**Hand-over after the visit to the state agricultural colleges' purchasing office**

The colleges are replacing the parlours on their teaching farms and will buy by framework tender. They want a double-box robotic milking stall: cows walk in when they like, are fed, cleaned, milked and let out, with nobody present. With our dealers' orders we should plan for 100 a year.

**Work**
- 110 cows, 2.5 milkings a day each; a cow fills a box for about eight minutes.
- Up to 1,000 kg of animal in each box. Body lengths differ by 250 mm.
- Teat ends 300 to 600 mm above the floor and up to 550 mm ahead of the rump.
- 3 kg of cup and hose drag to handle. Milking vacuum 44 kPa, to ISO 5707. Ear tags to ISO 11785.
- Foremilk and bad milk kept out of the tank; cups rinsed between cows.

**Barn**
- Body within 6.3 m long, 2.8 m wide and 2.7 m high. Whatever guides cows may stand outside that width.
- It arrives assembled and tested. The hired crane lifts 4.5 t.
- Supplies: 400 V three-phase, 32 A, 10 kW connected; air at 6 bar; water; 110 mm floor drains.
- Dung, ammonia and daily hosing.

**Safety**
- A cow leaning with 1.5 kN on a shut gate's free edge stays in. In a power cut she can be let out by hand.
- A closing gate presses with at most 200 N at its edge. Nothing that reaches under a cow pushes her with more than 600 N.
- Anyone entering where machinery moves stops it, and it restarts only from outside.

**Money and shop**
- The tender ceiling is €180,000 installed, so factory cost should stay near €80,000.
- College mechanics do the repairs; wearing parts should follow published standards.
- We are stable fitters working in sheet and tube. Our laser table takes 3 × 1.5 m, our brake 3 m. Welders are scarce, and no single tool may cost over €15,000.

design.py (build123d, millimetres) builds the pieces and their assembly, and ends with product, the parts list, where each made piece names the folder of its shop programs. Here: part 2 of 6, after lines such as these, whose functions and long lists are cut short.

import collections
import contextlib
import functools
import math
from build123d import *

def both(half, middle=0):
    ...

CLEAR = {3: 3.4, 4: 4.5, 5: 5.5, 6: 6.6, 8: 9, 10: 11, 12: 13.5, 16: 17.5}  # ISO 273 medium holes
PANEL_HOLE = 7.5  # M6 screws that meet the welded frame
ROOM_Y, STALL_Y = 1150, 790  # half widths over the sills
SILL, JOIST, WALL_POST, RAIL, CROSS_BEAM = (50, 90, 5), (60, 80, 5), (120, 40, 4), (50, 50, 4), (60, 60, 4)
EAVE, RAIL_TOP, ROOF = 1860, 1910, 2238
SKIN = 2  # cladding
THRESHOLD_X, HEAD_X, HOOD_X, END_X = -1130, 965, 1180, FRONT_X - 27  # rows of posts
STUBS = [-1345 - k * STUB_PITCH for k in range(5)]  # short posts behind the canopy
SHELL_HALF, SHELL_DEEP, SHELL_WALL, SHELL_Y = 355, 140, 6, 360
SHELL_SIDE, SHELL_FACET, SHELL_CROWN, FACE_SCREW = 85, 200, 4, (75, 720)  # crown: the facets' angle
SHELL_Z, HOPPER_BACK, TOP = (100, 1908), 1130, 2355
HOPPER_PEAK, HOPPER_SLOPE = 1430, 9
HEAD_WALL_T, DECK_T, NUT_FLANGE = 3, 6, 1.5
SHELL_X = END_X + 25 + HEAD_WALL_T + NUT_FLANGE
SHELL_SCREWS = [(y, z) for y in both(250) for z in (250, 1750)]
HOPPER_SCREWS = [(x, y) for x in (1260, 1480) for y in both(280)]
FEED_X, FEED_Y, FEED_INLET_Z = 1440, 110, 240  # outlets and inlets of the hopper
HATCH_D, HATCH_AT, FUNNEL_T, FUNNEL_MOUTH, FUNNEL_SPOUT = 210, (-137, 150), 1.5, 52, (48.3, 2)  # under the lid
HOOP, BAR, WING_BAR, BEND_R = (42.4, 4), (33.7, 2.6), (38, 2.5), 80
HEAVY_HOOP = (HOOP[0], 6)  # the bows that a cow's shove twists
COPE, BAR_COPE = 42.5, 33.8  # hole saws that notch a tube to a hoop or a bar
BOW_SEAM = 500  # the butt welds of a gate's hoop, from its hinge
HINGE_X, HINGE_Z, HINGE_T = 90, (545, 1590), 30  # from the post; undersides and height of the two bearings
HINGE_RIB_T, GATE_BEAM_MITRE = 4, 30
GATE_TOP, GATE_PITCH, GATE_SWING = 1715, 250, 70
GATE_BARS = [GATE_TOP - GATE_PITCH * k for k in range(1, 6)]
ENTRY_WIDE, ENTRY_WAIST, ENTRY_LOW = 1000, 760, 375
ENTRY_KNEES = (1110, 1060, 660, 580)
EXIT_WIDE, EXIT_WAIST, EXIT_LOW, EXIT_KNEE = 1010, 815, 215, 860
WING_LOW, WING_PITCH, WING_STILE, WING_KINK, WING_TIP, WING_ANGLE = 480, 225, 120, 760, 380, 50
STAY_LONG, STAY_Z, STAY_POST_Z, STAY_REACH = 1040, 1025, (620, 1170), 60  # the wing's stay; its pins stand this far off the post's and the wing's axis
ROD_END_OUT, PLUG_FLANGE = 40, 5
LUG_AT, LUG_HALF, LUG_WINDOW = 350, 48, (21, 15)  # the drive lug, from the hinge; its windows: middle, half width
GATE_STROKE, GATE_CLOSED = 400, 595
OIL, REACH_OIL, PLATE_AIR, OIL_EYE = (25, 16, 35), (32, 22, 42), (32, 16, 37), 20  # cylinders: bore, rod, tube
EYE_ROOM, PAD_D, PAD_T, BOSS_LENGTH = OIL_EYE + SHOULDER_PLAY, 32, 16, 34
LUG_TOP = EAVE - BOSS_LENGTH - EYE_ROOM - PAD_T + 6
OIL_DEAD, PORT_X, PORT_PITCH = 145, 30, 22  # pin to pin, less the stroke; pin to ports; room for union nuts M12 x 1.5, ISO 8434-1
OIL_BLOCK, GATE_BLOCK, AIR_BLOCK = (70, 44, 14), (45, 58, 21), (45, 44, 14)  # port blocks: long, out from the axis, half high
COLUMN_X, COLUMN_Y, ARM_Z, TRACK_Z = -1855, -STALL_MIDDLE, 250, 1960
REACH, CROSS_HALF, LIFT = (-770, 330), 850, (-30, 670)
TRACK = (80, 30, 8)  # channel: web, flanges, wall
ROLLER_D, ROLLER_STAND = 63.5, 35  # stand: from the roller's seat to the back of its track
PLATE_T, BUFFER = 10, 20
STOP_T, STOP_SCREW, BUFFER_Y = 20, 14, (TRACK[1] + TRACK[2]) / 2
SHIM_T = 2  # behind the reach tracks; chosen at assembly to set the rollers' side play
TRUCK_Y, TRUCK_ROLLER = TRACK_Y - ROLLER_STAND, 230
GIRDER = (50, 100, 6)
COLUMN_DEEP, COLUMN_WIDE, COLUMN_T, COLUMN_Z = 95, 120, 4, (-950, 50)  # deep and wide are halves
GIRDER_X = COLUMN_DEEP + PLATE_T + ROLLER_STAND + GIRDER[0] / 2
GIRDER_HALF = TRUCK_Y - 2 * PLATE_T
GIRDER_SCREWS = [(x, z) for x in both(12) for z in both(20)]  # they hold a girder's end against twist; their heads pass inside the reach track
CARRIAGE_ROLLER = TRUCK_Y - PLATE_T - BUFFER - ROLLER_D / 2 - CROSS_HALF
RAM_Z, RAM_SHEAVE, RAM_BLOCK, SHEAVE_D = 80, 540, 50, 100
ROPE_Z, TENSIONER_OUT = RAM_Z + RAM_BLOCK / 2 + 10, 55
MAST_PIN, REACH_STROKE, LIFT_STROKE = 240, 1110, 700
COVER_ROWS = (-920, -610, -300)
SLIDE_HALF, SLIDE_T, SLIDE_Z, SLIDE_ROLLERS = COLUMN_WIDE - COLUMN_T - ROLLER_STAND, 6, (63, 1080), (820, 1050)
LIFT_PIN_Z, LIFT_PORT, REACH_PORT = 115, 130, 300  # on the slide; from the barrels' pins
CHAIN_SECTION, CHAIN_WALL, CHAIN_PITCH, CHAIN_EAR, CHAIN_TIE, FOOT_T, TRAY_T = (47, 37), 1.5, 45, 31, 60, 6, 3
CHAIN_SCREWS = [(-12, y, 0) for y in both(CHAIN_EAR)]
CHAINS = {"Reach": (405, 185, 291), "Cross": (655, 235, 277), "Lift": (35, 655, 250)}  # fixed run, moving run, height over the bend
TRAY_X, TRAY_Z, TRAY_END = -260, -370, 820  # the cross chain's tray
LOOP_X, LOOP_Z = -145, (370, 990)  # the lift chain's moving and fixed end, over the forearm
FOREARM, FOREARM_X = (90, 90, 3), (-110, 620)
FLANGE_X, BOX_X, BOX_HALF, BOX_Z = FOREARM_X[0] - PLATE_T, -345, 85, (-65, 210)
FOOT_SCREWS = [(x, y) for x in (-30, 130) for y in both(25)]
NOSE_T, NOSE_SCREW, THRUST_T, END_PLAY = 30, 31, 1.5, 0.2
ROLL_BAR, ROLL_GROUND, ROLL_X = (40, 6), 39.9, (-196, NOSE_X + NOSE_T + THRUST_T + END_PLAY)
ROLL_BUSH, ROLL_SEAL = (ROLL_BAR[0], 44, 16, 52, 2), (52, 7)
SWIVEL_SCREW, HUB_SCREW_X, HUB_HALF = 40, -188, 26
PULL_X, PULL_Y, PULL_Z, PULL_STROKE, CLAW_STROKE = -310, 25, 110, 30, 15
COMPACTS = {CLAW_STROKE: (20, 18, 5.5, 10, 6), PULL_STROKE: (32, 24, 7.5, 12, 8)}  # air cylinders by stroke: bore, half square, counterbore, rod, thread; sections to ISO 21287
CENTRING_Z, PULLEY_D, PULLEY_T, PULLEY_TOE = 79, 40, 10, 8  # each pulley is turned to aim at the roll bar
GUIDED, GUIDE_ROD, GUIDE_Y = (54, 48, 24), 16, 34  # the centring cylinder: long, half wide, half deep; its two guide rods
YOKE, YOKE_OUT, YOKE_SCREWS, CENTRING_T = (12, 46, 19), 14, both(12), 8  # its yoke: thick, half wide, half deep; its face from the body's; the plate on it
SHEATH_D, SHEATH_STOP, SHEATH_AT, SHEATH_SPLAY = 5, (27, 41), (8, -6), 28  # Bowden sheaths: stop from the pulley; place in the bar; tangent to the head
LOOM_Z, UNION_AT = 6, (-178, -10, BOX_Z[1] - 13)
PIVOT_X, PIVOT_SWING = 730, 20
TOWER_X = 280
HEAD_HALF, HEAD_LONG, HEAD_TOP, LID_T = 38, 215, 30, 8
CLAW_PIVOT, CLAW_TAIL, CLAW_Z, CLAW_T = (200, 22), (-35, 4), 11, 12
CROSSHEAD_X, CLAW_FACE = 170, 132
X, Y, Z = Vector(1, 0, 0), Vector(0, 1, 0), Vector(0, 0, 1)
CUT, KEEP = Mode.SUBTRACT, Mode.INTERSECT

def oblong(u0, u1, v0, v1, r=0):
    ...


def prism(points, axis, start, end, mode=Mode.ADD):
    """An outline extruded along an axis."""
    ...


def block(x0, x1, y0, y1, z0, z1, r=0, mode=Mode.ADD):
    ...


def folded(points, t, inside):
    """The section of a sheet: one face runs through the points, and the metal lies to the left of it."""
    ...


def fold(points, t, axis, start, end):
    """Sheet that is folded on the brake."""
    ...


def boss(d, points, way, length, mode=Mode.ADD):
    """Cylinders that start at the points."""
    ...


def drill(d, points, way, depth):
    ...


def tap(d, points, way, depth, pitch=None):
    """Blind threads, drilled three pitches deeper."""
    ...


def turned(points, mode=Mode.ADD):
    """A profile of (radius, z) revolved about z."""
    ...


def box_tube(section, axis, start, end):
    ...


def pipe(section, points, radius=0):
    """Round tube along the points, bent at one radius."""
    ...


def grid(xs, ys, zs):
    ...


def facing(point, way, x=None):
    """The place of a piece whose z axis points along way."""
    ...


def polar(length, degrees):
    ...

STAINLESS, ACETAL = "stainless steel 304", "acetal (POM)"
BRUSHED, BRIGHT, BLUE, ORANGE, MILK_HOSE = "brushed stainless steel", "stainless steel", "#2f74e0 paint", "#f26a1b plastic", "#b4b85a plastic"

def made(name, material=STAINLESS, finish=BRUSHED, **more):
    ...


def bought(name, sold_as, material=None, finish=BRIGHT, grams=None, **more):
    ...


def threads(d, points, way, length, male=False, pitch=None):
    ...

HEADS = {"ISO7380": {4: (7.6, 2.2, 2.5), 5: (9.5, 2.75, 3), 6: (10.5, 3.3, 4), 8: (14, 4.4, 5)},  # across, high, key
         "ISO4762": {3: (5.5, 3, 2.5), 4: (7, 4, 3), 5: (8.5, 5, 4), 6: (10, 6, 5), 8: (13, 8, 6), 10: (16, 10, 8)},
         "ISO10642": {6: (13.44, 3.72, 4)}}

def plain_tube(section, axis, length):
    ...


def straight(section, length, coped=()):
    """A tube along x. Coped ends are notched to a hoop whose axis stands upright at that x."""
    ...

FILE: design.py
@made("Feed deck")
def make_feed_deck():
    with BuildPart() as p:
        block(HOOD_X - 15 - FEED_X, END_X + 15 - FEED_X, *both(STALL_Y - 42), 0, DECK_T, 5)
        for middle in both(SHELL_Y):
            drill(8, [(x - FEED_X, middle + y, 0) for x, y in HOPPER_SCREWS], Z, DECK_T)
            for y in both(FEED_Y, middle):
                drill(50, [(0, y, 0)], Z, DECK_T)
                drill(6, grid([0], both(55, y), [0]), Z, DECK_T)
    return p.part


def shell_plan(back):
    """The orange shells from above: a flat back, bevelled shoulders and a face of two facets."""
    side = [(back, -SHELL_HALF, 20), (SHELL_SIDE, -SHELL_HALF, 30), (on_facet(SHELL_FACET).X, -SHELL_FACET, 30)]
    return side + [(SHELL_DEEP, 0, 30)] + [(x, -y, r) for x, y, r in side[::-1]]


def on_facet(y, depth=0):
    return Vector(SHELL_DEEP - y * math.tan(math.radians(SHELL_CROWN)), y) - polar(depth, SHELL_CROWN)


@made("Shell stay")
def make_shell_stay():
    knee, tip = (on_facet(FACE_SCREW[0] + y, SHELL_WALL) for y in (-20, 12))
    with BuildPart() as p:
        fold([(-NUT_FLANGE, tip.Y), (-NUT_FLANGE, knee.Y), knee, tip], 4, "z", *both(12))
        drill(6, [on_facet(FACE_SCREW[0])], -polar(1, SHELL_CROWN), 12)
    return p.part


@bought("Rivet nut M6", "slotted rivet nut M6 for plastic walls, hole 9, stainless", STAINLESS, grams=5, threads=threads(6, [(0, 0, -8)], -Z, 8))
def make_rivet_nut_m6():
    with BuildPart() as p:  # without the legs that spread behind the wall
        turned([(3, -16), (4.5, -16), (4.5, 0), (8, 0), (8, NUT_FLANGE), (3.4, NUT_FLANGE), (3.4, -8), (3, -8)])
    return p.part


def hollow(part):
    """The room that the powder leaves in a rotational moulding."""
    return part.solid().offset_3d(None, -SHELL_WALL, kind=Kind.INTERSECTION)


@functools.cache
def shell_body():
    with BuildPart() as p:
        prism(shell_plan(0), "z", *SHELL_Z)
        fillet(p.edges().group_by(Axis.Z)[0] + p.edges().group_by(Axis.Z)[-1], 15)
    return p.part


def face_screw(side):
    at = on_facet(FACE_SCREW[0])
    return Vector(at.X, side * at.Y, FACE_SCREW[1]), polar(1, side * SHELL_CROWN)


@made("Head shell", "HDPE", ORANGE)
def make_head_shell():
    with BuildPart() as p:
        add(shell_body())
        add(hollow(shell_body()), mode=CUT)
        drill(9, [(0, y, z) for y, z in SHELL_SCREWS], X, SHELL_WALL)
        drill(50, grid([0], both(FACE_SCREW[0] - 4), [FACE_SCREW[1]]), X, SHELL_WALL)
        for side in (-1, 1):
            point, out = face_screw(side)
            drill(CLEAR[6], [point], -out, SHELL_WALL + 1)
    return p.part


HOPPER_Z, LID_HOLE_X, LID_HOLE_Z = RAIL_TOP + DECK_T + NUT_FLANGE, (-220, -70), -98
LID_HALF = SHELL_Y + SHELL_HALF + NUT_FLANGE + SKIN
LID_PLACE = Pos(HOPPER_PEAK, 0, TOP) * Rot(0, -HOPPER_SLOPE, 0)
LID_HOLES = [(v.X, v.Z) for x in LID_HOLE_X for v in [(LID_PLACE * Pos(x, 0, LID_HOLE_Z)).position]]


@functools.cache
def hopper_body():
    back, high = HOPPER_BACK - SHELL_X, TOP - HOPPER_Z
    with BuildPart() as p:
        prism([(x, y) for x, y, _ in shell_plan(back)], "z", 0, high + 20)
        prism([(back - 10, -10), (SHELL_DEEP + 20, -10), (SHELL_DEEP + 20, high - 145), (HOPPER_PEAK - SHELL_X, high), (back - 10, high - (HOPPER_PEAK - HOPPER_BACK + 10) * math.tan(math.radians(HOPPER_SLOPE)))], "y", *both(SHELL_HALF + 10), KEEP)
        fillet([e for e in p.edges() if e.bounding_box().max.Z > 1], 45)
        fillet(p.edges().group_by(Axis.Z)[0], 15)
    return p.part


@made("Feed hopper", "HDPE", ORANGE)
def make_feed_hopper():
    with BuildPart() as p:
        add(hopper_body())
        add(hollow(hopper_body()), mode=CUT)
        drill(9, [(x - SHELL_X, y, 0) for x, y in HOPPER_SCREWS], Z, SHELL_WALL)
        drill(50, grid([FEED_X - SHELL_X], both(FEED_Y), [0]), Z, SHELL_WALL)
        drill(50, grid([HOPPER_BACK - SHELL_X], both(FEED_Y), [FEED_INLET_Z]), X, SHELL_WALL)  # for the barn's feed lines
        roof = Plane(Pos(-SHELL_X, 0, -HOPPER_Z) * LID_PLACE)
        drill(HATCH_D, [roof.from_local_coords((HATCH_AT[0], y, 1)) for y in both(HATCH_AT[1])], -roof.z_dir, SHELL_WALL + 2)
        for side in (-1, 1):
            drill(9, [(x - SHELL_X, side * SHELL_HALF, z - HOPPER_Z) for x, z in LID_HOLES], -Y * side, SHELL_WALL)
    return p.part


FUNNEL = [(FUNNEL_SPOUT[0] / 2 - FUNNEL_SPOUT[1], FUNNEL_T), (32, FUNNEL_T), (100, 120), (100, 280)]  # inside


@made("Feed funnel")
def make_feed_funnel():
    """Takes a feed line's mouth, falls at 60 degrees to its auger, and lifts out by the hatch"""
    with BuildPart() as p:
        turned(folded(FUNNEL[::-1], FUNNEL_T, 6))
        drill(FUNNEL_MOUTH, [(0, 0, FEED_INLET_Z - SHELL_WALL)], -X, HATCH_D)
    return p.part


@made("Funnel spout")
def make_funnel_spout():
    return straight(FUNNEL_SPOUT, 25)


@made("Hopper lid")
def make_hopper_lid():
    half = LID_HALF
    with BuildPart() as p:
        fold([(half, -115), (half, SKIN), (-half, SKIN), (-half, -115)], SKIN, "x", -320, -20)
        fold([(-300, SKIN), (-326, SKIN), (-326, -85)], SKIN, "y", *both(half - 3 * SKIN))
        drill(PANEL_HOLE, grid(LID_HOLE_X, [-half], [LID_HOLE_Z]), Y, 2 * half)
    return p.part


# ---------------------------------------------------------------- oil cylinders: upright pins at x = 0 and x = closed, ports toward +y
def oil_eye(x, way):
    block(*sorted((x - 16 * way, x + 24 * way)), -15, 15, *both(OIL_EYE / 2), 12)
    drill(16.2, [(x, 0, -OIL_EYE)], Z, 2 * OIL_EYE)


def oil_barrel(stroke, closed, size=OIL, port=PORT_X, ports=OIL_BLOCK):
    (bore, rod, tube), (long, out, half) = size, ports
    with BuildPart() as p:
        boss(tube, [(22, 0, 0)], X, closed - 56)
        chamfer(p.edges().filter_by(GeomType.CIRCLE), 2)
        block(port, port + long, 8, out, *both(half), 3)  # valve block, with both ports and the sensor's socket
        pipe((8, 0), [(port + long - 5, 28, 0), (stroke + 70, 28, 0), (stroke + 70, 14, 0)], 6)
        if ports is GATE_BLOCK:  # the release lever joins both ports, so that the gate can be pushed open without power
            boss(12, [(port + 25, 40, 0)], Y, out - 32)
            block(port + 18, port + 95, out + 4, out + 8, *both(7))
        drill(bore, [(34, 0, 0)], X, stroke + 26)
        drill(rod + 0.1, [(40, 0, 0)], X, closed)
        oil_eye(0, 1)
    return p.part


def oil_rod(closed, size=OIL):
    bore, rod, _ = size
    with BuildPart() as p:
        boss(bore - 0.1, [(34, 0, 0)], X, 26)
        boss(rod, [(40, 0, 0)], X, closed - 58)
        oil_eye(closed, -1)
    return p.part


def oil_cylinder(stroke, extra, size=OIL):
    return f"hydraulic cylinder {size[0]}/{size[1]} x {stroke}, eye ends for 16 mm pins, 180 bar, with load-holding valve and {extra}"


@bought("Gate cylinder barrel", oil_cylinder(GATE_STROKE, "180 bar shock relief, hand release lever, position sensor"), "steel", "black paint", 2100)
def make_gate_cylinder_barrel():
    return oil_barrel(GATE_STROKE, GATE_CLOSED, ports=GATE_BLOCK)


@bought("Gate cylinder rod", oil_cylinder(GATE_STROKE, "180 bar shock relief, hand release lever, position sensor"), "steel, hard chromed", "chrome", 950)
def make_gate_cylinder_rod():
    return oil_rod(GATE_CLOSED)


@made("Pin boss")
def make_pin_boss():
    with BuildPart() as p:
        turned([(6, 0), (20, 0), (20, BOSS_LENGTH - 10), (14, BOSS_LENGTH), (6, BOSS_LENGTH)])
    return p.part


@made("Pin pad")
def make_pin_pad():
    with BuildPart() as p:
        turned([(6, 0), (PAD_D / 2, 0), (PAD_D / 2, PAD_T - 1), (PAD_D / 2 - 1, PAD_T), (6, PAD_T)])
    return p.part


# ---------------------------------------------------------------- gates: hinge on the z axis, leaf along +x
def upright(*points):
    return [(x, 0, z) for x, z in points]


ENTRY_HINGE_BOW = upright((BOW_SEAM, ENTRY_LOW), (0, ENTRY_LOW), (0, GATE_TOP), (BOW_SEAM, GATE_TOP))
ENTRY_FREE_BOW = upright((BOW_SEAM, GATE_TOP), (ENTRY_WIDE, GATE_TOP), *zip((ENTRY_WIDE, ENTRY_WAIST, ENTRY_WAIST, ENTRY_WIDE), ENTRY_KNEES), (ENTRY_WIDE, ENTRY_LOW), (BOW_SEAM, ENTRY_LOW))
EXIT_HINGE_BOW = upright((BOW_SEAM, EXIT_LOW), (0, EXIT_LOW), (0, GATE_TOP), (BOW_SEAM, GATE_TOP))
EXIT_UPPER_BOW = upright((BOW_SEAM, GATE_TOP), (EXIT_WIDE, GATE_TOP), (EXIT_WIDE, EXIT_KNEE), (EXIT_WAIST + 15, EXIT_KNEE))
EXIT_LOWER_BOW = upright((BOW_SEAM, EXIT_LOW), (EXIT_WAIST, EXIT_LOW), (EXIT_WAIST, GATE_BARS[2] - 10))


@made("Entry hinge bow", finish=BRIGHT)
def make_entry_hinge_bow():
    with BuildPart() as p:
        pipe(HEAVY_HOOP, ENTRY_HINGE_BOW, BEND_R)
    return p.part


@made("Entry free bow", finish=BRIGHT)
def make_entry_free_bow():
    with BuildPart() as p:
        pipe(HOOP, ENTRY_FREE_BOW, BEND_R)
    return p.part


@made("Exit hinge bow", finish=BRIGHT)
def make_exit_hinge_bow():
    with BuildPart() as p:
        pipe(HEAVY_HOOP, EXIT_HINGE_BOW, BEND_R)
    return p.part


@made("Exit upper bow", finish=BRIGHT)
def make_exit_upper_bow():
    with BuildPart() as p:
        pipe(HEAVY_HOOP, EXIT_UPPER_BOW, BEND_R)
        drill(COPE, [(EXIT_WAIST, 0, EXIT_KNEE - 30)], Z, 60)
    return p.part


@made("Exit lower bow", finish=BRIGHT)
def make_exit_lower_bow():
    with BuildPart() as p:
        pipe(HOOP, EXIT_LOWER_BOW, BEND_R)
        drill(BAR_COPE, [(EXIT_WAIST - 30, 0, GATE_BARS[2])], X, 60)
    return p.part


@made("Entry long bar", finish=BRIGHT)
def make_entry_long_bar():
    return straight(BAR, ENTRY_WIDE, [0, ENTRY_WIDE])


@made("Entry short bar", finish=BRIGHT)
def make_entry_short_bar():
    return straight(BAR, ENTRY_WAIST, [0, ENTRY_WAIST])


@made("Exit long bar", finish=BRIGHT)
def make_exit_long_bar():
    return straight(BAR, EXIT_WIDE, [0, EXIT_WIDE])


@made("Exit short bar", finish=BRIGHT)
def make_exit_short_bar():
    return straight(BAR, EXIT_WAIST, [0, EXIT_WAIST])


@made("Lug strap", finish=BRIGHT)
def make_lug_strap():
    with BuildPart() as p:
        prism([(-15, 10 - GATE_PITCH), (15, 10 - GATE_PITCH), (30, -50), (30, LUG_TOP - GATE_TOP - 12), (-30, LUG_TOP - GATE_TOP - 12), (-30, -50)], "x", *both(3))
        drill(COPE, [(-3, 0, 0)], X, 6)
        drill(BAR_COPE, [(-3, 0, -GATE_PITCH)], X, 6)
    return p.part


@made("Lug web", finish=BRIGHT)
def make_lug_web():
    low, high = HOOP[0] / 2, LUG_TOP - GATE_TOP - 12
    with BuildPart() as p:
        prism(oblong(*both(LUG_HALF - 3), low, high), "y", *both(3))
        for x in both(LUG_WINDOW[0]):
            prism(oblong(*both(LUG_WINDOW[1], x), low + 7, high - 7, 5), "y", *both(3), CUT)
    return p.part


@made("Lug plate", finish=BRIGHT)
def make_lug_plate():
    with BuildPart() as p:
        block(*both(LUG_HALF + 9), *both(30), -12, -6, 5)
        drill(14, [(0, 0, 0)], -Z, 12)
    return p.part


@made("Gate collar", finish=BRIGHT)
def make_gate_collar():
    """Half a thrust ring, welded round the upright."""
    with BuildPart() as p:
        boss(64, [(0, 0, 0)], Z, 6)
        drill(COPE, [(0, 0, 0)], Z, 6)
        block(-40, 0.2, -40, 40, 0, 6, mode=CUT)
    return p.part


@made("Hinge plate")
def make_hinge_plate():
    with BuildPart() as p:
        prism(oblong(*both(48), 1, HINGE_T - 1, 4), "x", 0, 10)
        drill(8, grid([0], both(35), [HINGE_T / 2]), X, 10)
    return p.part


@made("Hinge rib")
def make_hinge_rib():
    with BuildPart() as p:
        block(*both(50), 0, 15, 0, HINGE_RIB_T)
    return p.part


@made("Gate bearing half", ACETAL, "light grey plastic")
def make_gate_bearing_half():
    deep = HINGE_X - 60
    with BuildPart() as p:
        block(0, deep, *both(46), 0, HINGE_T)
        drill(43, [(0, 0, 0)], Z, HINGE_T)
        drill(CLEAR[8], grid([0], both(35), [HINGE_T / 2]), X, deep)
    return p.part


@made("Spacer tube")
def make_spacer_tube():
    return plain_tube((40, 20, 4), "x", 25)


WING_END = Vector(WING_KINK, 0) + polar(WING_TIP, WING_ANGLE)
WING_PLAN = [Vector(24, 0), Vector(WING_KINK, 0), WING_END]
WING_BOW = [v + Z * 2 * WING_PITCH for v in WING_PLAN] + [v - Z * 2 * WING_PITCH for v in WING_PLAN[::-1]]
WING_RUN = [(WING_STILE + 15, 0, 0), (WING_KINK, 0, 0), WING_END - polar(15, WING_ANGLE)]


@made("Wing bow", finish=BRIGHT)
def make_wing_bow():
    with BuildPart() as p:
        pipe(HOOP, WING_BOW, BEND_R)
        drill(CLEAR[8], grid([55], [-30], both(2 * WING_PITCH)), Y, 60)
    return p.part


@made("Wing stile", finish=BRIGHT)
def make_wing_stile():
    return straight(HOOP, 4 * WING_PITCH, [0, 4 * WING_PITCH])


@made("Wing bar", finish=BRIGHT)
def make_wing_bar():
    with BuildPart() as p:
        pipe(WING_BAR, WING_RUN, BEND_R)
        drill(COPE, [(WING_STILE, 0, -30), WING_END - Z * 30], Z, 60)
    return p.part


@made("Wing stay", finish=BRIGHT)
def make_wing_stay():
    return straight(WING_BAR, STAY_LONG - 2 * (ROD_END_OUT + PLUG_FLANGE))


@made("Stay plug", finish=BRIGHT)
def make_stay_plug():
    r, spigot = WING_BAR[0] / 2, WING_BAR[0] / 2 - WING_BAR[1] - 0.15
    with BuildPart() as p:
        turned([(8, 0), (r, 0), (r, PLUG_FLANGE), (spigot, PLUG_FLANGE), (spigot, 23), (spigot - 1, 24), (8, 24)])
    return p.part


@bought("Rod end", "rod end ISO 12240-4, bore 16, male M16, stainless, PTFE-lined", STAINLESS, grams=210, threads=threads(16, [(26, 0, 0)], X, 40, male=True))
def make_rod_end():
    with BuildPart() as p:
        turned([(0, -10), (10, -10), (12, -7.5), (21, -7.5, 3), (21, 7.5, 3), (12, 7.5), (10, 10), (0, 10)])
        boss(13, [(15, 0, 0)], X, 11)
        boss(16, [(26, 0, 0)], X, 40)
        drill(16.05, [(0, 0, -10)], Z, 20)
    return p.part


@bought("Thin nut M16", "thin hexagon nut M16, stainless", STAINLESS, grams=18, threads=threads(16, [(0, 0, 0)], Z, 8))
def make_thin_nut_m16():
    with BuildPart() as p:
        with BuildSketch():
            RegularPolygon(12, 6, major_radius=False)
            Circle(8, mode=CUT)
        extrude(amount=8)
    return p.part


@made("Stay post")
def make_stay_post():
    return plain_tube(RAIL, "z", STAY_POST_Z[1] - STAY_POST_Z[0])


@made("Stay post cap")
def make_stay_post_cap():
    with BuildPart() as p:
        block(*both(25), *both(25), 0, 3, 5)
    return p.part


def stay_lug(back, half):
    prism([(-back, -half), (20, -20, 16), (20, 20, 16), (-back, half)], "z", *both(6))
    drill(12, [(0, 0, -6)], Z, 12)


@made("Post lug")
def make_post_lug():
    with BuildPart() as p:
        stay_lug(STAY_REACH - 25, 20)
    return p.part


@made("Wing lug", finish=BRIGHT)
def make_wing_lug():
    with BuildPart() as p:
        stay_lug(STAY_REACH - 14, 20)
        drill(COPE, [(-STAY_REACH, 0, -6)], Z, 12)
    return p.part


@bought("Tee clamp half", "half of a two-part tee tube clamp for 42.4 mm tube, free to swivel on the through tube, stainless", STAINLESS, grams=190)
def make_tee_clamp_half():
    with BuildPart() as p:
        boss(52, [(0, 0, -24)], Z, 48)
        boss(47.8, [(0, 0, 0)], X, 85)
        boss(20, [(55, 0, 0)], Y, 26)
        drill(43, [(0, 0, -30)], Z, 60)
        drill(HOOP[0], [(23, 0, 0)], X, 70)
        drill(CLEAR[8], [(55, 0, 0)], Y, 30)
        block(-30, 90, -30, 1, -30, 30, mode=CUT)
    return p.part


# ---------------------------------------------------------------- tracks and rollers
def channel(axis, start, end):
    """The track's section: its back on the first sketch axis' zero, open toward +."""
    web, flange, wall = TRACK
    side = [(0, -web / 2), (flange, -web / 2), (flange, wall - web / 2), (wall, wall - web / 2)]
    prism(side + [(u, -v) for u, v in side[::-1]], axis, start, end)


def countersink(d, points, way, depth):
    wide = HEADS["ISO10642"][d][0]
    drill(CLEAR[d], points, way, depth)
    add([Solid.make_cone(wide / 2, 0, wide / 2, Plane(Vector(p), z_dir=way)) for p in points], mode=CUT)


@bought("Track roller", "sealed stainless combined track roller 63.5 x 20 with adjustable side roller, eccentric stud M16, 9 kN", "stainless steel 420", grams=560, threads=threads(16, [(0, 0, -5)], -Z, 27, male=True))
def make_track_roller():
    with BuildPart() as p:
        turned([(0, -32), (7, -32), (8, -31), (8, 0), (18, 0), (18, 5), (ROLLER_D / 2, 5, 1.5), (ROLLER_D / 2, 25, 1.5), (9, 25), (7, 26.9), (0, 26.9)])
    return p.part


@bought("Rubber buffer", "rubber buffer 20 x 20 with stud M8", "rubber NR", "black rubber", 18, threads=threads(8, [(0, 0, 0)], -Z, 9, male=True))
def make_rubber_buffer():
    with BuildPart() as p:
        turned([(0, -9), (4, -9), (4, 0), (10, 0), (10, BUFFER, 3), (0, BUFFER)])
    return p.part


@made("Track shim")
def make_track_shim():
    with BuildPart() as p:
        prism(oblong(*both(20), *both(30), 3), "y", *both(SHIM_T / 2))
        drill(CLEAR[8] + 1, grid([0], [-SHIM_T / 2], both(15)), Y, SHIM_T)
    return p.part


TRACK_STOPS = [limit + end * (TRUCK_ROLLER + ROLLER_D / 2 + BUFFER + STOP_T / 2) for end, limit in zip((-1, 1), REACH)]


@made("Reach track")
def make_reach_track():
    with BuildPart() as p:
        channel("x", STUBS[3] - 35 - COLUMN_X, TRACK_STOPS[1] + 15)
        countersink(6, grid(TRACK_STOPS, [0], both(STOP_SCREW)), Y, TRACK[2])
        drill(8, grid([x - COLUMN_X for x in STUBS[:4]], [0], both(15)), Y, TRACK[2])
    return p.part


@made("Track stop")
def make_track_stop():
    """Comes off, so that a roller can be run out of the track's end."""
    with BuildPart() as p:
        prism(oblong(TRACK[2], TRACK[1], *both(22)), "x", *both(STOP_T / 2))
        drill(8, [(-STOP_T / 2, BUFFER_Y, 0)], X, STOP_T)
        tap(6, grid([0], [TRACK[2]], both(STOP_SCREW)), Y, 12)
    return p.part


# ---------------------------------------------------------------- bridge
@made("Girder")
def make_girder():
    with BuildPart() as p:
        box_tube(GIRDER, "y", *both(GIRDER_HALF))
    return p.part


@made("Girder cap")
def make_girder_cap():
    with BuildPart() as p:
        prism(oblong(*both(25), *both(50), 4), "y", *both(PLATE_T / 2))
        drill(10, [(x, -5, z) for x, z in GIRDER_SCREWS], Y, PLATE_T)
    return p.part


@made("Cross track")
def make_cross_track():
    with BuildPart() as p:
        channel("y", *both(GIRDER_HALF - 5))
    return p.part


BUFFER_X = GIRDER_X - GIRDER[0] / 2 - BUFFER_Y


@made("End truck")
def make_end_truck():
    long = TRUCK_ROLLER + 28
    with BuildPart() as p:
        prism([(-long, -50, 15), (long, -50, 15), (long, 50, 15), (70 - GIRDER_X, 50, 20), (25 - GIRDER_X, RAM_Z + 26, 15), (-25 - GIRDER_X, RAM_Z + 26, 15), (-long, 30, 15)], "y", *both(PLATE_T / 2))
        drill(16.1, grid(both(TRUCK_ROLLER), [-5], [0]) + [(-GIRDER_X, -5, RAM_Z)], Y, PLATE_T)
        drill(CLEAR[10], [(middle + x, -5, z) for middle in both(GIRDER_X) for x, z in GIRDER_SCREWS], Y, PLATE_T)
        drill(8, grid(both(BUFFER_X), [-5], [0]), Y, PLATE_T)
    return p.part


REACH_PIN_Z = ROOF - 50 - BOSS_LENGTH - EYE_ROOM / 2 - TRACK_Z
MAST_TOP = REACH_PIN_Z - EYE_ROOM / 2 - PAD_T - PLATE_T


@made("Mast")
def make_mast():
    return plain_tube((40, 40, 4), "z", MAST_TOP - GIRDER[1] / 2)


@made("Mast plate")
def make_mast_plate():
    with BuildPart() as p:
        block(GIRDER_X - 28 - MAST_PIN, 25, *both(28), 0, PLATE_T, 8)
        drill(14, [(0, 0, 0), (GIRDER_X - MAST_PIN, 0, 0)], Z, PLATE_T)
    return p.part


REACH_CYLINDER = oil_cylinder(REACH_STROKE, "absolute linear encoder, cushioned ends, piped regeneratively", REACH_OIL)  # pushes with its rod's area


@bought("Reach cylinder barrel", REACH_CYLINDER, "steel", "black paint", 6200)
def make_reach_cylinder_barrel():
    return oil_barrel(REACH_STROKE, REACH_STROKE + OIL_DEAD, REACH_OIL, REACH_PORT)


@bought("Reach cylinder rod", REACH_CYLINDER, "steel, hard chromed", "chrome", 3800)
def make_reach_cylinder_rod():
    return oil_rod(REACH_STROKE + OIL_DEAD, REACH_OIL)


CROSS_RAM = "through-rod hydraulic cylinder 32/20 x 860, fed through its rod, square heads with glide pads, cushioned ends, load-holding valve and absolute linear encoder"
RAM_PORT_Y = TRUCK_Y - PLATE_T - 20


@bought("Cross ram rod", CROSS_RAM, "steel, hard chromed", "chrome", 4800, threads=threads(16, [(0, TRUCK_Y, 0)], Y, 22, male=True) + threads(16, [(0, -TRUCK_Y, 0)], -Y, 22, male=True))
def make_cross_ram_rod():
    with BuildPart() as p:
        for d, half in ((16, TRUCK_Y + 22), (20, RAM_PORT_Y), (31.9, 15)):
            boss(d, [(0, -half, 0)], Y, 2 * half)
        for y in both(RAM_PORT_Y):
            block(*both(17), *both(20, y), *both(21))
    return p.part


@bought("Cross ram barrel", CROSS_RAM, "steel", "black paint", 7000, threads=threads(12, grid([0], both(RAM_SHEAVE), [RAM_BLOCK / 2]), -Z, 14.5))
def make_cross_ram_barrel():
    with BuildPart() as p:
        boss(42, [(0, -RAM_SHEAVE, 0)], Y, 2 * RAM_SHEAVE)
        for y in both(RAM_SHEAVE):
            block(*both(RAM_BLOCK / 2), *both(30, y), GIRDER[1] / 2 + 0.1 - RAM_Z, RAM_BLOCK / 2, 4)
        drill(20.1, [(0, -600, 0)], Y, 1200)
        drill(32, [(0, -445, 0)], Y, 890)
        drill(12, grid([0], both(RAM_SHEAVE), [RAM_BLOCK / 2]), -Z, 14.5)
    return p.part


def wheel(d, wide, bore, rope, at):
    """A pulley of pitch diameter d, with a round groove."""
    rim = d / 2 + rope / 2 + 1
    with BuildPart() as p:
        turned([(bore / 2, 0), (rim, 0), (rim, wide - 0.5), (rim - 0.5, wide), (bore / 2, wide)])
        turned([(rim + 1, at - rope / 2), (rim + 1, at + rope / 2), ((d - rope) / 2, at + rope / 2, rope / 2), ((d - rope) / 2, at - rope / 2, rope / 2)], CUT)
    return p.part


@made("Rope sheave", ACETAL, "white plastic")
def make_rope_sheave():
    return wheel(SHEAVE_D, OIL_EYE, 16.15, 4.5, OIL_EYE / 2)


@made("Rope anchor")
def make_rope_anchor():
    with BuildPart() as p:
        box_tube(RAIL, "z", -20, ROPE_Z + 20)
        drill(CLEAR[8], [(0, -25, ROPE_Z)], Y, RAIL[1])
    return p.part


@bought("Rope tensioner", "swaged stud terminal M8 for 4 mm rope", STAINLESS, grams=24, threads=threads(8, [(0, 0, -17)], Z, 35, male=True))
def make_rope_tensioner():
    with BuildPart() as p:
        turned([(0, -17), (4, -17), (4, 18), (3.2, 19), (3.2, TENSIONER_OUT), (0, TENSIONER_OUT)])
    return p.part


@made("Cross chain tray")
def make_cross_chain_tray():
    with BuildPart() as p:
        fold([(-48, 35), (-48, 0), (48, 0), (48, 35)], TRAY_T, "y", 15 - GIRDER_HALF, TRAY_END)
        drill(4, [(y, -x, 0) for x, y, _ in CHAIN_SCREWS], Z, TRAY_T)
    return p.part


@made("Tray hanger")
def make_tray_hanger():
    with BuildPart() as p:
        fold([(TRAY_X + GIRDER_X + 25 - 48, TRAY_Z), (TRAY_X + GIRDER_X + 25 - 48, 0), (0, 0)], 6, "y", *both(25))
    return p.part


# ---------------------------------------------------------------- carriage and column
@made("Column")
def make_column():
    deep, wide = COLUMN_DEEP, COLUMN_WIDE
    with BuildPart() as p:
        fold([(COLUMN_T - deep, -wide), (deep, -wide), (deep, wide), (COLUMN_T - deep, wide)], COLUMN_T, "z", *COLUMN_Z)
        prism(oblong(*both(55), *both(125, COLUMN_Z[0]), 8), "x", deep - COLUMN_T, deep, CUT)  # for the slide's gussets
    return p.part


@made("Column lip")
def make_column_lip():
    with BuildPart() as p:
        block(*both(COLUMN_T / 2), 0, 36, *COLUMN_Z)
        drill(5, grid([-2], [27], COVER_ROWS), X, COLUMN_T)
    return p.part


@made("Column cover")
def make_column_cover():
    with BuildPart() as p:
        prism(oblong(*both(COLUMN_WIDE - 8), COLUMN_Z[0], -280, 4), "x", -1.5, 0)
        drill(CLEAR[6], grid([0], both(COLUMN_WIDE - 27), COVER_ROWS), -X, 1.5)
    return p.part


@made("Carriage plate")
def make_carriage_plate():
    side = [(CARRIAGE_ROLLER + 25, -50, 15), (CARRIAGE_ROLLER + 25, 45, 15), (70, 45, 15), (36, ROPE_Z + 16, 8)]
    with BuildPart() as p:
        prism(side + [(-y, z, r) for y, z, r in side[::-1]], "x", *both(PLATE_T / 2))
        drill(16.1, grid([-5], both(CARRIAGE_ROLLER), [0]), X, PLATE_T)
        drill(8, grid([-5], both(20), [ROPE_Z]), X, PLATE_T)
    return p.part


@made("Lift track")
def make_lift_track():
    with BuildPart() as p:
        channel("z", *COLUMN_Z)
    return p.part


@made("Column yoke")
def make_column_yoke():
    with BuildPart() as p:
        block(-10, 60, *both(COLUMN_WIDE), 0, PLATE_T, 3)
    return p.part


LIFT_TOP_PIN = ARM_Z + LIFT[1] + LIFT_PIN_Z + LIFT_STROKE + OIL_DEAD - TRACK_Z
LIFT_SEAT_X = 45 - SLIDE_T - BOSS_LENGTH


@made("Lift hanger")
def make_lift_hanger():
    with BuildPart() as p:
        prism([(-25, -25, 15), (25, -25, 15), (35, COLUMN_Z[1] - LIFT_TOP_PIN), (-35, COLUMN_Z[1] - LIFT_TOP_PIN)], "x", 0, PLATE_T)
        drill(14, [(0, 0, 0)], X, PLATE_T)
    return p.part


def chain_foot():
    """The plate that a chain's end is screwed to, with a tongue for the tie."""
    block(-24, 0, *both(CHAIN_EAR + 6), -FOOT_T, 0, 2)
    block(-80, -20, *both(7), -FOOT_T, 0, 2)
    drill(4, CHAIN_SCREWS, -Z, FOOT_T)


@made("Reach chain driver")
def make_reach_chain_driver():
    with BuildPart() as p:
        chain_foot()
    return p.part


@made("Cross chain driver")
def make_cross_chain_driver():
    back = TRAY_X + COLUMN_DEEP
    with BuildPart() as p:
        prism([(0, -30), (0, -60, 10), (25 - COLUMN_WIDE, back + 8, 5), (-COLUMN_WIDE, back + 8), (-COLUMN_WIDE, back - 60), (-COLUMN_WIDE - 22, back - 60, 5), (-COLUMN_WIDE - 22, back + 30, 15), (-24, -30)], "z", -FOOT_T, 0)
        chain_foot()
    return p.part


@made("Lift chain anchor")
def make_lift_chain_anchor():
    with BuildPart() as p:
        block(-24, 0, LOOP_X + 40, 0, -FOOT_T, 0, 2)
        chain_foot()
    return p.part


@made("Lift chain driver")
def make_lift_chain_driver():
    with BuildPart() as p:
        block(BOX_Z[1] + 10 - LOOP_Z[0], -10, FLANGE_X - LOOP_X - 4, FLANGE_X - LOOP_X + 12, -FOOT_T, 0)
        chain_foot()
    return p.part


@made("Lift chain stay")
def make_lift_chain_stay():
    tip = COLUMN_WIDE - CHAINS["Lift"][2]
    with BuildPart() as p:
        prism([(-45, 0), (-45, 20, 10), (tip, 60), (tip, 10), (5 - BOX_HALF, 10, 5), (5 - BOX_HALF, 0)], "x", 0, PLATE_T)
    return p.part


def chain_ears():
    block(-24, 0, *both(CHAIN_EAR + 6), 0, CHAIN_WALL)
    drill(CLEAR[4], CHAIN_SCREWS, Z, CHAIN_WALL)


def energy_chain(name):
    """A one-piece band chain. Its fixed end lies on z = 0 and runs along +x to the bend."""
    fixed, moving, high = CHAINS[name]
    (wide, deep), r = CHAIN_SECTION, high / 2
    bow = lambda inset, back: [(-back, inset), (fixed + r - inset, inset, r - inset), (fixed + r - inset, high - inset, r - inset), (fixed - moving - back, high - inset), (fixed - moving - back, r), (-back, r)]
    notches = [(fixed - s, 0, 0) for s in range(0, int(fixed) - 15, CHAIN_PITCH)] + [(fixed - s, high, 180) for s in range(0, int(moving) - 15, CHAIN_PITCH)]
    notches += [(fixed + v.X, r + v.Y, a) for a in range(20, 180, 20) for v in [polar(r, a - 90)]]
    with BuildPart() as p:
        prism(bow(0, 0), "y", *both(wide / 2))
        prism(bow(CHAIN_WALL, 1), "y", *both(wide / 2 - CHAIN_WALL), CUT)
        prism(bow(deep - CHAIN_WALL, 0), "y", *both(wide / 2))
        prism(bow(deep, 1), "y", *both(wide), CUT)
        with Locations([Pos(x, 0, z) * Rot(0, -a, 0) * Pos(0, 0, deep / 2 + 8) for x, z, a in notches]):
            Box(7, 2 * wide, deep, mode=CUT)
        chain_ears()
    return p.part


@bought("Chain end bracket", "clip-on bracket for the moving end of an energy chain 44 x 34", "PA6", "black plastic", 8)
def make_chain_end_bracket():
    wide, deep = CHAIN_SECTION
    with BuildPart() as p:
        chain_ears()
        for y in both((wide - CHAIN_WALL) / 2):
            prism([(-24, 0), (0, 0), (0, deep), (-12, deep, 6)], "y", *both(CHAIN_WALL / 2, y))
    return p.part


@bought("Reach energy chain", "one-piece energy chain 44 x 34, 1.05 m", "PA6", "black plastic", 520, flexible=True)
def make_reach_energy_chain():
    return energy_chain("Reach")


@bought("Cross energy chain", "one-piece energy chain 44 x 34, 1.3 m", "PA6", "black plastic", 640, flexible=True)
def make_cross_energy_chain():
    return energy_chain("Cross")


@bought("Lift energy chain", "one-piece energy chain 44 x 34, 1 m", "PA6", "black plastic", 510, flexible=True)
def make_lift_energy_chain():
    return energy_chain("Lift")


@bought("Lift cylinder barrel", oil_cylinder(LIFT_STROKE, "absolute linear encoder, cushioned ends"), "steel", "black paint", 3200)
def make_lift_cylinder_barrel():
    return oil_barrel(LIFT_STROKE, LIFT_STROKE + OIL_DEAD, port=LIFT_PORT)


@bought("Lift cylinder rod", oil_cylinder(LIFT_STROKE, "absolute linear encoder, cushioned ends"), "steel, hard chromed", "chrome", 1400)
def make_lift_cylinder_rod():
    return oil_rod(LIFT_STROKE + OIL_DEAD)

# ---------------------------------------------------------------- lift slide and forearm
@made("Lift slide")
def make_lift_slide():
    with BuildPart() as p:
        fold([(-45, -SLIDE_HALF), (45, -SLIDE_HALF), (45, SLIDE_HALF), (-45, SLIDE_HALF)], SLIDE_T, "z", *SLIDE_Z)
        drill(16.1, grid([0], [-SLIDE_HALF], SLIDE_ROLLERS), Y, 2 * SLIDE_HALF)
    return p.part


@made("Slide back")
def make_slide_back():
    """Closes the slide's section against twist."""
    with BuildPart() as p:
        prism(oblong(*both(SLIDE_HALF - SLIDE_T), LIFT_PIN_Z + 55, SLIDE_ROLLERS[0] - 80), "x", 0, 4)
    return p.part


@made("Slide foot")
def make_slide_foot():
    side = [(-52, -SLIDE_HALF - 3, 5), (52, -SLIDE_HALF - 3, 10), (155, -48, 8)]
    with BuildPart() as p:
        prism(side + [(x, -y, r) for x, y, r in side[::-1]], "z", -8, 0)
        drill(CLEAR[8], [(x, y, 0) for x, y in FOOT_SCREWS], -Z, 8)
    return p.part


@made("Slide gusset")
def make_slide_gusset():
    with BuildPart() as p:
        prism([(0, 0), (100, 0), (100, 8), (8, 120), (0, 120)], "y", *both(2.5))
    return p.part


TOWER_SCREWS = both(30, TOWER_X)
WASH_NOZZLE_X = FOREARM_X[1] - 40


@made("Forearm")
def make_forearm():
    with BuildPart() as p:
        box_tube(FOREARM, "x", *FOREARM_X)
        drill(5, grid(TOWER_SCREWS, [-45], [25]), Y, 90)
        drill(5, grid([TOWER_X - 30], both(25), [45]), -Z, 3)
        drill(6, [(WASH_NOZZLE_X, 0, 45)], -Z, 3)
    return p.part


@made("Forearm pad")
def make_forearm_pad():
    with BuildPart() as p:
        block(-50, 150, *both(39), 0, PLATE_T, 5)
        drill(8, [(x, y, 0) for x, y in FOOT_SCREWS], Z, PLATE_T)
    return p.part


BOX_SCREWS, TERMINAL_Z, FLANGE_WAY = (-40, 160), 105, (62, 56)


@made("Rear flange")
def make_rear_flange():
    with BuildPart() as p:
        prism(oblong(*both(BOX_HALF), *BOX_Z, 4), "x", 0, PLATE_T)
        drill(ROLL_BUSH[1], [(0, 0, 0)], X, PLATE_T)
        drill(22, grid([0], both(FLANGE_WAY[0]), [FLANGE_WAY[1]]), X, PLATE_T)
        drill(6, grid([0], both(SWIVEL_SCREW + 18), both(SWIVEL_SCREW - 10)) + grid([0], both(65), [TERMINAL_Z]), X, PLATE_T)
        for side in (-1, 1):
            tap(5, grid([5], [side * BOX_HALF], BOX_SCREWS), -Y * side, 11)
    return p.part


@made("Nose plate")
def make_nose_plate():
    with BuildPart() as p:
        prism(oblong(*both(45), *both(45), 4), "x", -PLATE_T, 0)
        drill(ROLL_BUSH[1], [(0, 0, 0)], -X, PLATE_T)
        drill(6, grid([0], both(NOSE_SCREW), both(NOSE_SCREW)), -X, PLATE_T)
    return p.part


@made("Nose bearing", ACETAL, "white plastic")
def make_nose_bearing():
    with BuildPart() as p:
        prism(oblong(*both(45), *both(45), 4), "x", 0, NOSE_T)
        drill(ROLL_BAR[0] + 0.2, [(0, 0, 0)], X, NOSE_T)
        drill(ROLL_SEAL[0], [(NOSE_T, 0, 0)], -X, ROLL_SEAL[1] + 1)
        countersink(6, grid([NOSE_T], both(NOSE_SCREW), both(NOSE_SCREW)), -X, NOSE_T)
    return p.part


@bought("Roll seal", "shaft seal 40 x 52 x 7, NBR", "rubber NBR", "black rubber", 12)
def make_roll_seal():
    with BuildPart() as p:
        turned([(ROLL_GROUND / 2, 2), (21, 1), (22, 5), (24.5, 5), (24.5, 0), (26, 0), (26, 7), (21, 7)])
    return p.part


@bought("Thrust washer", "plain thrust washer 40 x 60 x 1.5, plastic", "filled pa6 with solid lubricant", "dark grey plastic")
def make_thrust_washer():
    """Takes the push on the head; the rear bush's flange takes the pull."""
    with BuildPart() as p:
        turned(oblong(ROLL_BAR[0] / 2 + 0.05, 30, 0, THRUST_T))
    return p.part


@made("Roll bar", finish=BRIGHT)
def make_roll_bar():
    with BuildPart() as p:
        pipe((ROLL_GROUND, ROLL_BAR[1] - (ROLL_BAR[0] - ROLL_GROUND) / 2), grid(ROLL_X, [0], [0]))
        drill(6, [(HUB_SCREW_X, -ROLL_BAR[0] / 2, 0)], Y, ROLL_BAR[0])
    return p.part


SWIVEL = "pneumatic swivel drive 40, single vane, 180 degrees, hollow shaft 40, hard stops, two proximity switches and encoder, 20 N m at 6 bar"


@bought("Roll swivel housing", SWIVEL, "aluminium", "aluminium", 1500)
def make_roll_swivel_housing():
    with BuildPart() as p:
        boss(112, [(0, 0, 0)], -X, 58)
        prism(oblong(*both(SWIVEL_SCREW + 28), *both(SWIVEL_SCREW), 8), "x", -8, 0)
        drill(54, [(0, 0, 0)], -X, 58)
        drill(98, [(-8, 0, 0)], -X, 43)
        drill(CLEAR[6], grid([0], both(SWIVEL_SCREW + 18), both(SWIVEL_SCREW - 10)), -X, 8)
    return p.part


@bought("Roll swivel rotor", SWIVEL, "steel", grams=600)
def make_roll_swivel_rotor():
    hub = HUB_SCREW_X - FLANGE_X
    with BuildPart() as p:
        boss(53.9, [(-ROLL_BUSH[4] - END_PLAY, 0, 0)], -X, 58 - END_PLAY)
        block(-50.5, -8.5, *both(4), 0, 48.5)  # the vane
        prism(oblong(*both(HUB_HALF), *both(HUB_HALF), 16), "x", *both(8, hub))
        drill(ROLL_BAR[0] + 0.05, [(0, 0, 0)], -X, 80)
        drill(6.1, [(hub, -HUB_HALF, 0)], Y, 2 * HUB_HALF)
    return p.part


# ---------------------------------------------------------------- compact air cylinders: front face at x = 0, rod toward +x
def compact_holes(stroke):
    half = COMPACTS[stroke][1]
    return [(-8, 4.5 - half, half), (-29 - stroke, half - 4.5, half)]


def compact_body(stroke):
    bore, half, sunk_by, rod, _ = COMPACTS[stroke]
    with BuildPart() as p:
        prism(oblong(*both(half), *both(half), 1), "x", -37 - stroke, 0)
        drill(bore, [(-14, 0, 0)], -X, stroke + 10)
        drill(rod + 0.1, [(0, 0, 0)], -X, 14)
        drill(CLEAR[4], compact_holes(stroke), -Z, 2 * half)
        drill(7.5, compact_holes(stroke), -Z, sunk_by)
    return p.part


def compact_rod(stroke):
    bore, _, _, rod, thread = COMPACTS[stroke]
    with BuildPart() as p:
        boss(bore - 0.1, [(-14 - stroke, 0, 0)], -X, 10)
        boss(rod, [(6, 0, 0)], -X, 21 + stroke)
        drill(thread, [(6, 0, 0)], -X, 12)
    return p.part


COMPACT = "compact air cylinder {} x {}, inside thread M{}, double acting, with position sensor, {} N at 6 bar"
PULL_CYLINDER, SHORT_CYLINDER = (COMPACT.format(COMPACTS[stroke][0], stroke, COMPACTS[stroke][4], force) for stroke, force in ((PULL_STROKE, 480), (CLAW_STROKE, 188)))
ROD_THREADS = {stroke: threads(size[4], [(6, 0, 0)], -X, 12) for stroke, size in COMPACTS.items()}


@bought("Pull cylinder body", PULL_CYLINDER, "aluminium", "aluminium", 300)
def make_pull_cylinder_body():
    return compact_body(PULL_STROKE)


@bought("Pull cylinder rod", PULL_CYLINDER, STAINLESS, grams=85, threads=ROD_THREADS[PULL_STROKE])
def make_pull_cylinder_rod():
    return compact_rod(PULL_STROKE)


@bought("Short cylinder body", SHORT_CYLINDER, "aluminium", "aluminium", 135)
def make_short_cylinder_body():
    return compact_body(CLAW_STROKE)


@bought("Short cylinder rod", SHORT_CYLINDER, STAINLESS, grams=30, threads=ROD_THREADS[CLAW_STROKE])
def make_short_cylinder_rod():
    return compact_rod(CLAW_STROKE)


CENTRING_CYLINDER = f"guided compact air cylinder 32 x {CLAW_STROKE}, two guide rods {GUIDE_ROD} in plain bushes, steel yoke, double acting, with position sensor, 415 N pulling at 6 bar"
GUIDED_HOLES, YOKE_HOLES = grid((8 - GUIDED[0], -8), both(21), [GUIDED[2]]), grid([YOKE_OUT], [0], YOKE_SCREWS)


@bought("Centring cylinder body", CENTRING_CYLINDER, "aluminium", "aluminium", 600)
def make_centring_cylinder_body():
    (long, wide, deep), (bore, _, sunk_by, rod, _) = GUIDED, COMPACTS[PULL_STROKE]
    with BuildPart() as p:
        prism(oblong(*both(wide), *both(deep), 1), "x", -long, 0)
        drill(bore, [(-14, 0, 0)], -X, CLAW_STROKE + 10)
        drill(rod + 0.1, [(0, 0, 0)], -X, 14)
        drill(GUIDE_ROD + 0.06, grid([0], both(GUIDE_Y), [0]), -X, long)
        drill(CLEAR[4], GUIDED_HOLES, -Z, 2 * deep)
        drill(7.5, GUIDED_HOLES, -Z, sunk_by)
    return p.part


@bought("Centring cylinder rod", CENTRING_CYLINDER, "steel", grams=620, threads=threads(6, YOKE_HOLES, -X, 10))
def make_centring_cylinder_rod():
    """The guide rods take the moment of the plate, which lifts the rope nipples off the cylinder's axis."""
    (thick, wide, deep), (bore, _, _, rod, _) = YOKE, COMPACTS[PULL_STROKE]
    back = YOKE_OUT - thick
    with BuildPart() as p:
        prism(oblong(*both(wide), *both(deep), 3), "x", back, YOKE_OUT)
        boss(bore - 0.1, [(-14 - CLAW_STROKE, 0, 0)], -X, 10)
        boss(rod, [(back, 0, 0)], -X, back + 15 + CLAW_STROKE)
        boss(GUIDE_ROD, grid([back], both(GUIDE_Y), [0]), -X, back + GUIDED[0] + CLAW_STROKE)
        drill(6, YOKE_HOLES, -X, 10)
    return p.part


@bought("Rope nipple", "swaged stud terminal M8 for 2 mm rope", STAINLESS, grams=17, threads=threads(8, [(0, 0, 0)], -Z, 9, male=True))
def make_rope_nipple():
    with BuildPart() as p:
        turned([(0, -9), (4, -9), (4, 0), (6, 0), (6, 16), (0, 16)])
    return p.part


BRACKET_X = PULL_X + COMPACTS[PULL_STROKE][1]
PULL_PLACES = [facing((PULL_X, y, PULL_Z), -X, -Z) for y in both(PULL_Y)]
CENTRING_PLACE = facing((BRACKET_X + 5 + GUIDED[2], 0, CENTRING_Z - 6 + YOKE_OUT), X, -Z)
CENTRING_SEATS = [(CENTRING_PLACE * Pos(p) * Pos(0, 0, -COMPACTS[PULL_STROKE][2])).position for p in GUIDED_HOLES]
PULLEY_Z = SHEATH_AT[1] + PULLEY_D / 2
PULLEY_PLACES = {side: Pos(PULL_X, side * PULL_Y, PULLEY_Z) * Rot(0, 0, -side * PULLEY_TOE) * Pos(PULLEY_D / 2, 0, 0) for side in (-1, 1)}


def seats(at, stroke):
    """Where a compact cylinder's two screws bear."""
    return [(at * Pos(p) * Pos(0, 0, -COMPACTS[stroke][2])).position for p in compact_holes(stroke)]


@made("Pivot drive bracket")
def make_pivot_drive_bracket():
    holes = [p for at in PULL_PLACES for p in seats(at, PULL_STROKE)] + CENTRING_SEATS
    with BuildPart() as p:
        fold([(FLANGE_X, BOX_Z[1] - 8), (BRACKET_X, BOX_Z[1] - 8), (BRACKET_X, CENTRING_Z)], 5, "y", *both(52))
        for y in both(57):  # cables from the lift chain, and hoses to the head
            block(FLANGE_X - 80, FLANGE_X + 10, *both(15, y), BOX_Z[1] - 20, BOX_Z[1], 6, CUT)
        drill(6, [UNION_AT], Z, 5)
        drill(4, [(BRACKET_X, v.Y, v.Z) for v in holes], X, 5)
    return p.part


@made("Tapped pulley arm")
def make_tapped_pulley_arm():
    top, (low, high) = CENTRING_Z - PULLEY_Z, both(6, -PULLEY_D / 2)
    with BuildPart() as p:
        prism([(-12, low, 10), (SHEATH_STOP[1], low), (SHEATH_STOP[1], high), (12, 12, 10), (12, top), (-5, top), (-12, 0, 20)], "y", *both(2.5))
        drill(6, [(0, -3, 0)], Y, 6)
    return p.part


def sheath_socket(mouth, way, depth):
    """The seat of a Bowden sheath's ferrule, which ends in the drill's point."""
    r = SHEATH_D / 2 + 0.1
    drill(2 * r, [Vector(mouth) - way * 2], way, depth + 2)
    add(Solid.make_cone(r, 0, 0.6 * r, Plane(Vector(mouth) + way * depth, z_dir=way)), mode=CUT)


@made("Sheath stop")
def make_sheath_stop():
    with BuildPart() as p:
        block(*SHEATH_STOP, *both(PULLEY_T / 2), *both(6))
        drill(3, [(SHEATH_STOP[1], 0, 0)], -X, 20)
        sheath_socket((SHEATH_STOP[1], 0, 0), -X, 9)
    return p.part


@made("Pivot pulley", ACETAL, "white plastic")
def make_pivot_pulley():
    return wheel(PULLEY_D, PULLEY_T, 8.1, 2.5, PULLEY_T / 2)


@made("Centring plate")
def make_centring_plate():
    back = PULL_X - CENTRING_PLACE.position.X
    with BuildPart() as p:
        side = [(back - 8, -PULL_Y - 7, 3), (back + 8, -PULL_Y - 7, 3), (back + 8, -9, 3), (YOKE_SCREWS[1] + 9, -9, 5)]
        prism(side + [(x, -y, r) for x, y, r in side[::-1]], "z", -CENTRING_T, 0)
        drill(CLEAR[6], grid(YOKE_SCREWS, [0], [0]), -Z, CENTRING_T)
        drill(3.4, grid([back], both(PULL_Y), [0]), -Z, CENTRING_T)
    return p.part


@bought("Valve terminal", "valve terminal, eight 5/2 air valves, 16 sensor inputs and a fused 24 V outlet, 24 V 8 W, M12 bus plug", "aluminium", "light grey plastic", 900)
def make_valve_terminal():
    with BuildPart() as p:
        block(-8, 0, *both(73), *both(35))
        block(-30, 0, *both(56), *both(35))
        for k in range(8):
            block(-48, -30, *both(6, 14 * k - 49), 0, 33)
        drill(CLEAR[6], grid([0], both(65), [0]), -X, 8)
    return p.part


BOX_LONG = FOREARM_X[0] - BOX_X


@made("Rear box cover")
def make_rear_box_cover():
    with BuildPart() as p:
        fold([(BOX_LONG, BOX_Z[1] + 2), (0, BOX_Z[1] + 2), (0, BOX_Z[0] - 2), (BOX_LONG, BOX_Z[0] - 2)], 1.5, "y", *both(BOX_HALF))
        block(BOX_LONG - 75, BOX_LONG + 10, -BOX_HALF - 10, -40, BOX_Z[1], BOX_Z[1] + 3, 6, CUT)  # cables from the lift chain
    return p.part


@made("Rear box side")
def make_rear_box_side():
    with BuildPart() as p:
        prism(oblong(0, BOX_LONG, BOX_Z[0] - 2, BOX_Z[1] + 2, 3), "y", *both(0.75))
        drill(CLEAR[5], grid([BOX_LONG - 5], [-1], BOX_SCREWS), Y, 2)
    return p.part


@bought("Depth camera", "time-of-flight 3D camera with a USB host port, IP67, 24 V 10 W, M12 and M8", "aluminium", "black plastic", 550)
def make_depth_camera():
    with BuildPart() as p:
        block(-38, 30, *both(35), 0, 5, 4)
        prism([(-20, 5), (42, 5), (42, 60), (30, 130), (-20, 130)], "y", *both(38))
        boss(26, [(30, 0, 95)], X, 10)
        drill(CLEAR[5], grid([-30], both(25), [0]), Z, 5)
    return p.part


@made("Tower roof")
def make_tower_roof():
    with BuildPart() as p:
        fold([(42, 138), (-52, 138), (-52, 85)], 1.5, "y", *both(45))
    return p.part


@made("Tower side")
def make_tower_side():
    with BuildPart() as p:
        prism([(-52, -32, 5), (55, -32, 5), (55, 65), (42, 138), (-52, 138, 3)], "y", *both(0.75))
        drill(CLEAR[5], grid(both(30), [-1], [-20]), Y, 2)
    return p.part


@bought("Spray nozzle", "stainless fan nozzle, M6, side inlet for 4 mm hose", STAINLESS, grams=30, threads=threads(6, [(0, 0, 0)], -Z, 5, male=True))
def make_spray_nozzle():
    with BuildPart() as p:
        block(*both(8), *both(8), 0, 16, 2)
        turned([(0, -5), (3, -5), (3, 16), (2.5, 21), (0.6, 21), (0.6, 8), (0, 8)])
    return p.part


@bought("Deflector nozzle", "stainless deflector nozzle, 75 degrees, M6, side inlet for 4 mm hose", STAINLESS, grams=32, threads=threads(6, [(0, 0, 0)], -Z, 5, male=True))
def make_deflector_nozzle():
    """Throws its fan back along the forearm, onto the depth camera's lens."""
    with BuildPart() as p:
        add(make_spray_nozzle())
        prism([(4, 16), (8, 16), (8, 28, 3), (-6, 28), (-6, 25), (4, 22, 2)], "y", *both(5))
    return p.part


@bought("Teat nozzle", "teat spray nozzle with anti-drip valve, fan 45 degrees forward, push-in inlet for 4 mm hose in its foot", "PVDF", "white plastic", 20)
def make_teat_nozzle():
    aim = Vector(1, 0, 1).normalized()
    with BuildPart() as p:
        block(*both(8), *both(NOZZLE_SCREW + 6), 0, 5, 3)
        block(*both(8), *both(7), 0, 16, 2)
        boss(7, [(0, 0, 10)], aim, 16)
        drill(2.5, [(0, 0, 0)], Z, 11)
        drill(1.2, [(0, 0, 10)], aim, 16)
        drill(CLEAR[4], grid([0], both(NOZZLE_SCREW), [0]), Z, 5)
    return p.part


@bought("Dip union", "straight push-in union for 4 mm hose, on a stud M6", "PVDF", "white plastic", 10, threads=threads(6, [(0, 0, 0)], -Z, 5, male=True))
def make_dip_union():
    with BuildPart() as p:
        turned([(0, -5), (3, -5), (3, 0), (7, 0), (7, 14), (0, 14)])
        boss(10, [(0, -15, 8)], Y, 30)
        drill(2.5, [(0, -15, 8)], Y, 30)
    return p.part


EAR = HEAD_HALF + 1.3 + 6
STOP_POST = Vector(50, HEAD_HALF + 6).rotate(Axis.Z, PIVOT_SWING + 1)  # the head meets it before a pull cylinder bottoms
NOZZLE_X, NOZZLE_SCREW = -45, 13
SHEATH_SEATS = {side: (Vector(0, side * SHEATH_AT[0], SHEATH_AT[1]), polar(1, side * SHEATH_SPLAY)) for side in (-1, 1)}


@made("Fork back")
def make_fork_back():
    with BuildPart() as p:
        block(0, 8, *both(45), *both(EAR - 6))
        drill(15, [(0, 0, LOOM_Z)], X, 8)
        for mouth, way in SHEATH_SEATS.values():
            sheath_socket(mouth, way, 5)
            drill(3, [mouth], way, 12)
    return p.part


@made("Fork ear")
def make_fork_ear():
    side = [(ROLL_X[1] - PIVOT_X, -45, 0), (-15, -45, 20), (22, -71, 10), (43, -71, 10), (43, -48, 10), (23, -43, 6)]
    with BuildPart() as p:
        prism(side + [(x, -y, r) for x, y, r in side[::-1]], "z", *both(3))
        drill(12.2, grid([STOP_POST.X], both(STOP_POST.Y), [-3]), Z, 6)
        drill(12, [(0, 0, -3)], Z, 6)
        drill(9, [(NOZZLE_X, 0, -3)], Z, 6)
        drill(4, grid([NOZZLE_X], both(NOZZLE_SCREW), [-3]), Z, 6)
    return p.part


@made("Stop post", finish=BRIGHT)
def make_stop_post():
    with BuildPart() as p:
        boss(12, [(0, 0, -EAR)], Z, 2 * EAR)
    return p.part


def rubber_plug(hole, bore, thick=8):
    with BuildPart() as p:
        turned(oblong(bore / 2, hole / 2 + 0.4, 0, thick))
    return p.part


@made("Hose grommet", "rubber NBR", "black rubber")
def make_hose_grommet():
    return rubber_plug(15, 10)


@made("Camera grommet", "rubber NBR", "black rubber")
def make_camera_grommet():
    return rubber_plug(16, 3, 4)


# ---------------------------------------------------------------- gripper head, about its pivot
CLAW_PLACE = Pos(CLAW_FACE, 0, CLAW_Z)
CLAW_FLOOR = CLAW_Z - CLAW_T / 2 - 1.1


def head_outline(start, end):
    prism([(-HEAD_HALF, -HEAD_HALF, HEAD_HALF), (HEAD_LONG, -HEAD_HALF, 5), (HEAD_LONG, HEAD_HALF, 5), (-HEAD_HALF, HEAD_HALF, HEAD_HALF)], "z", start, end)
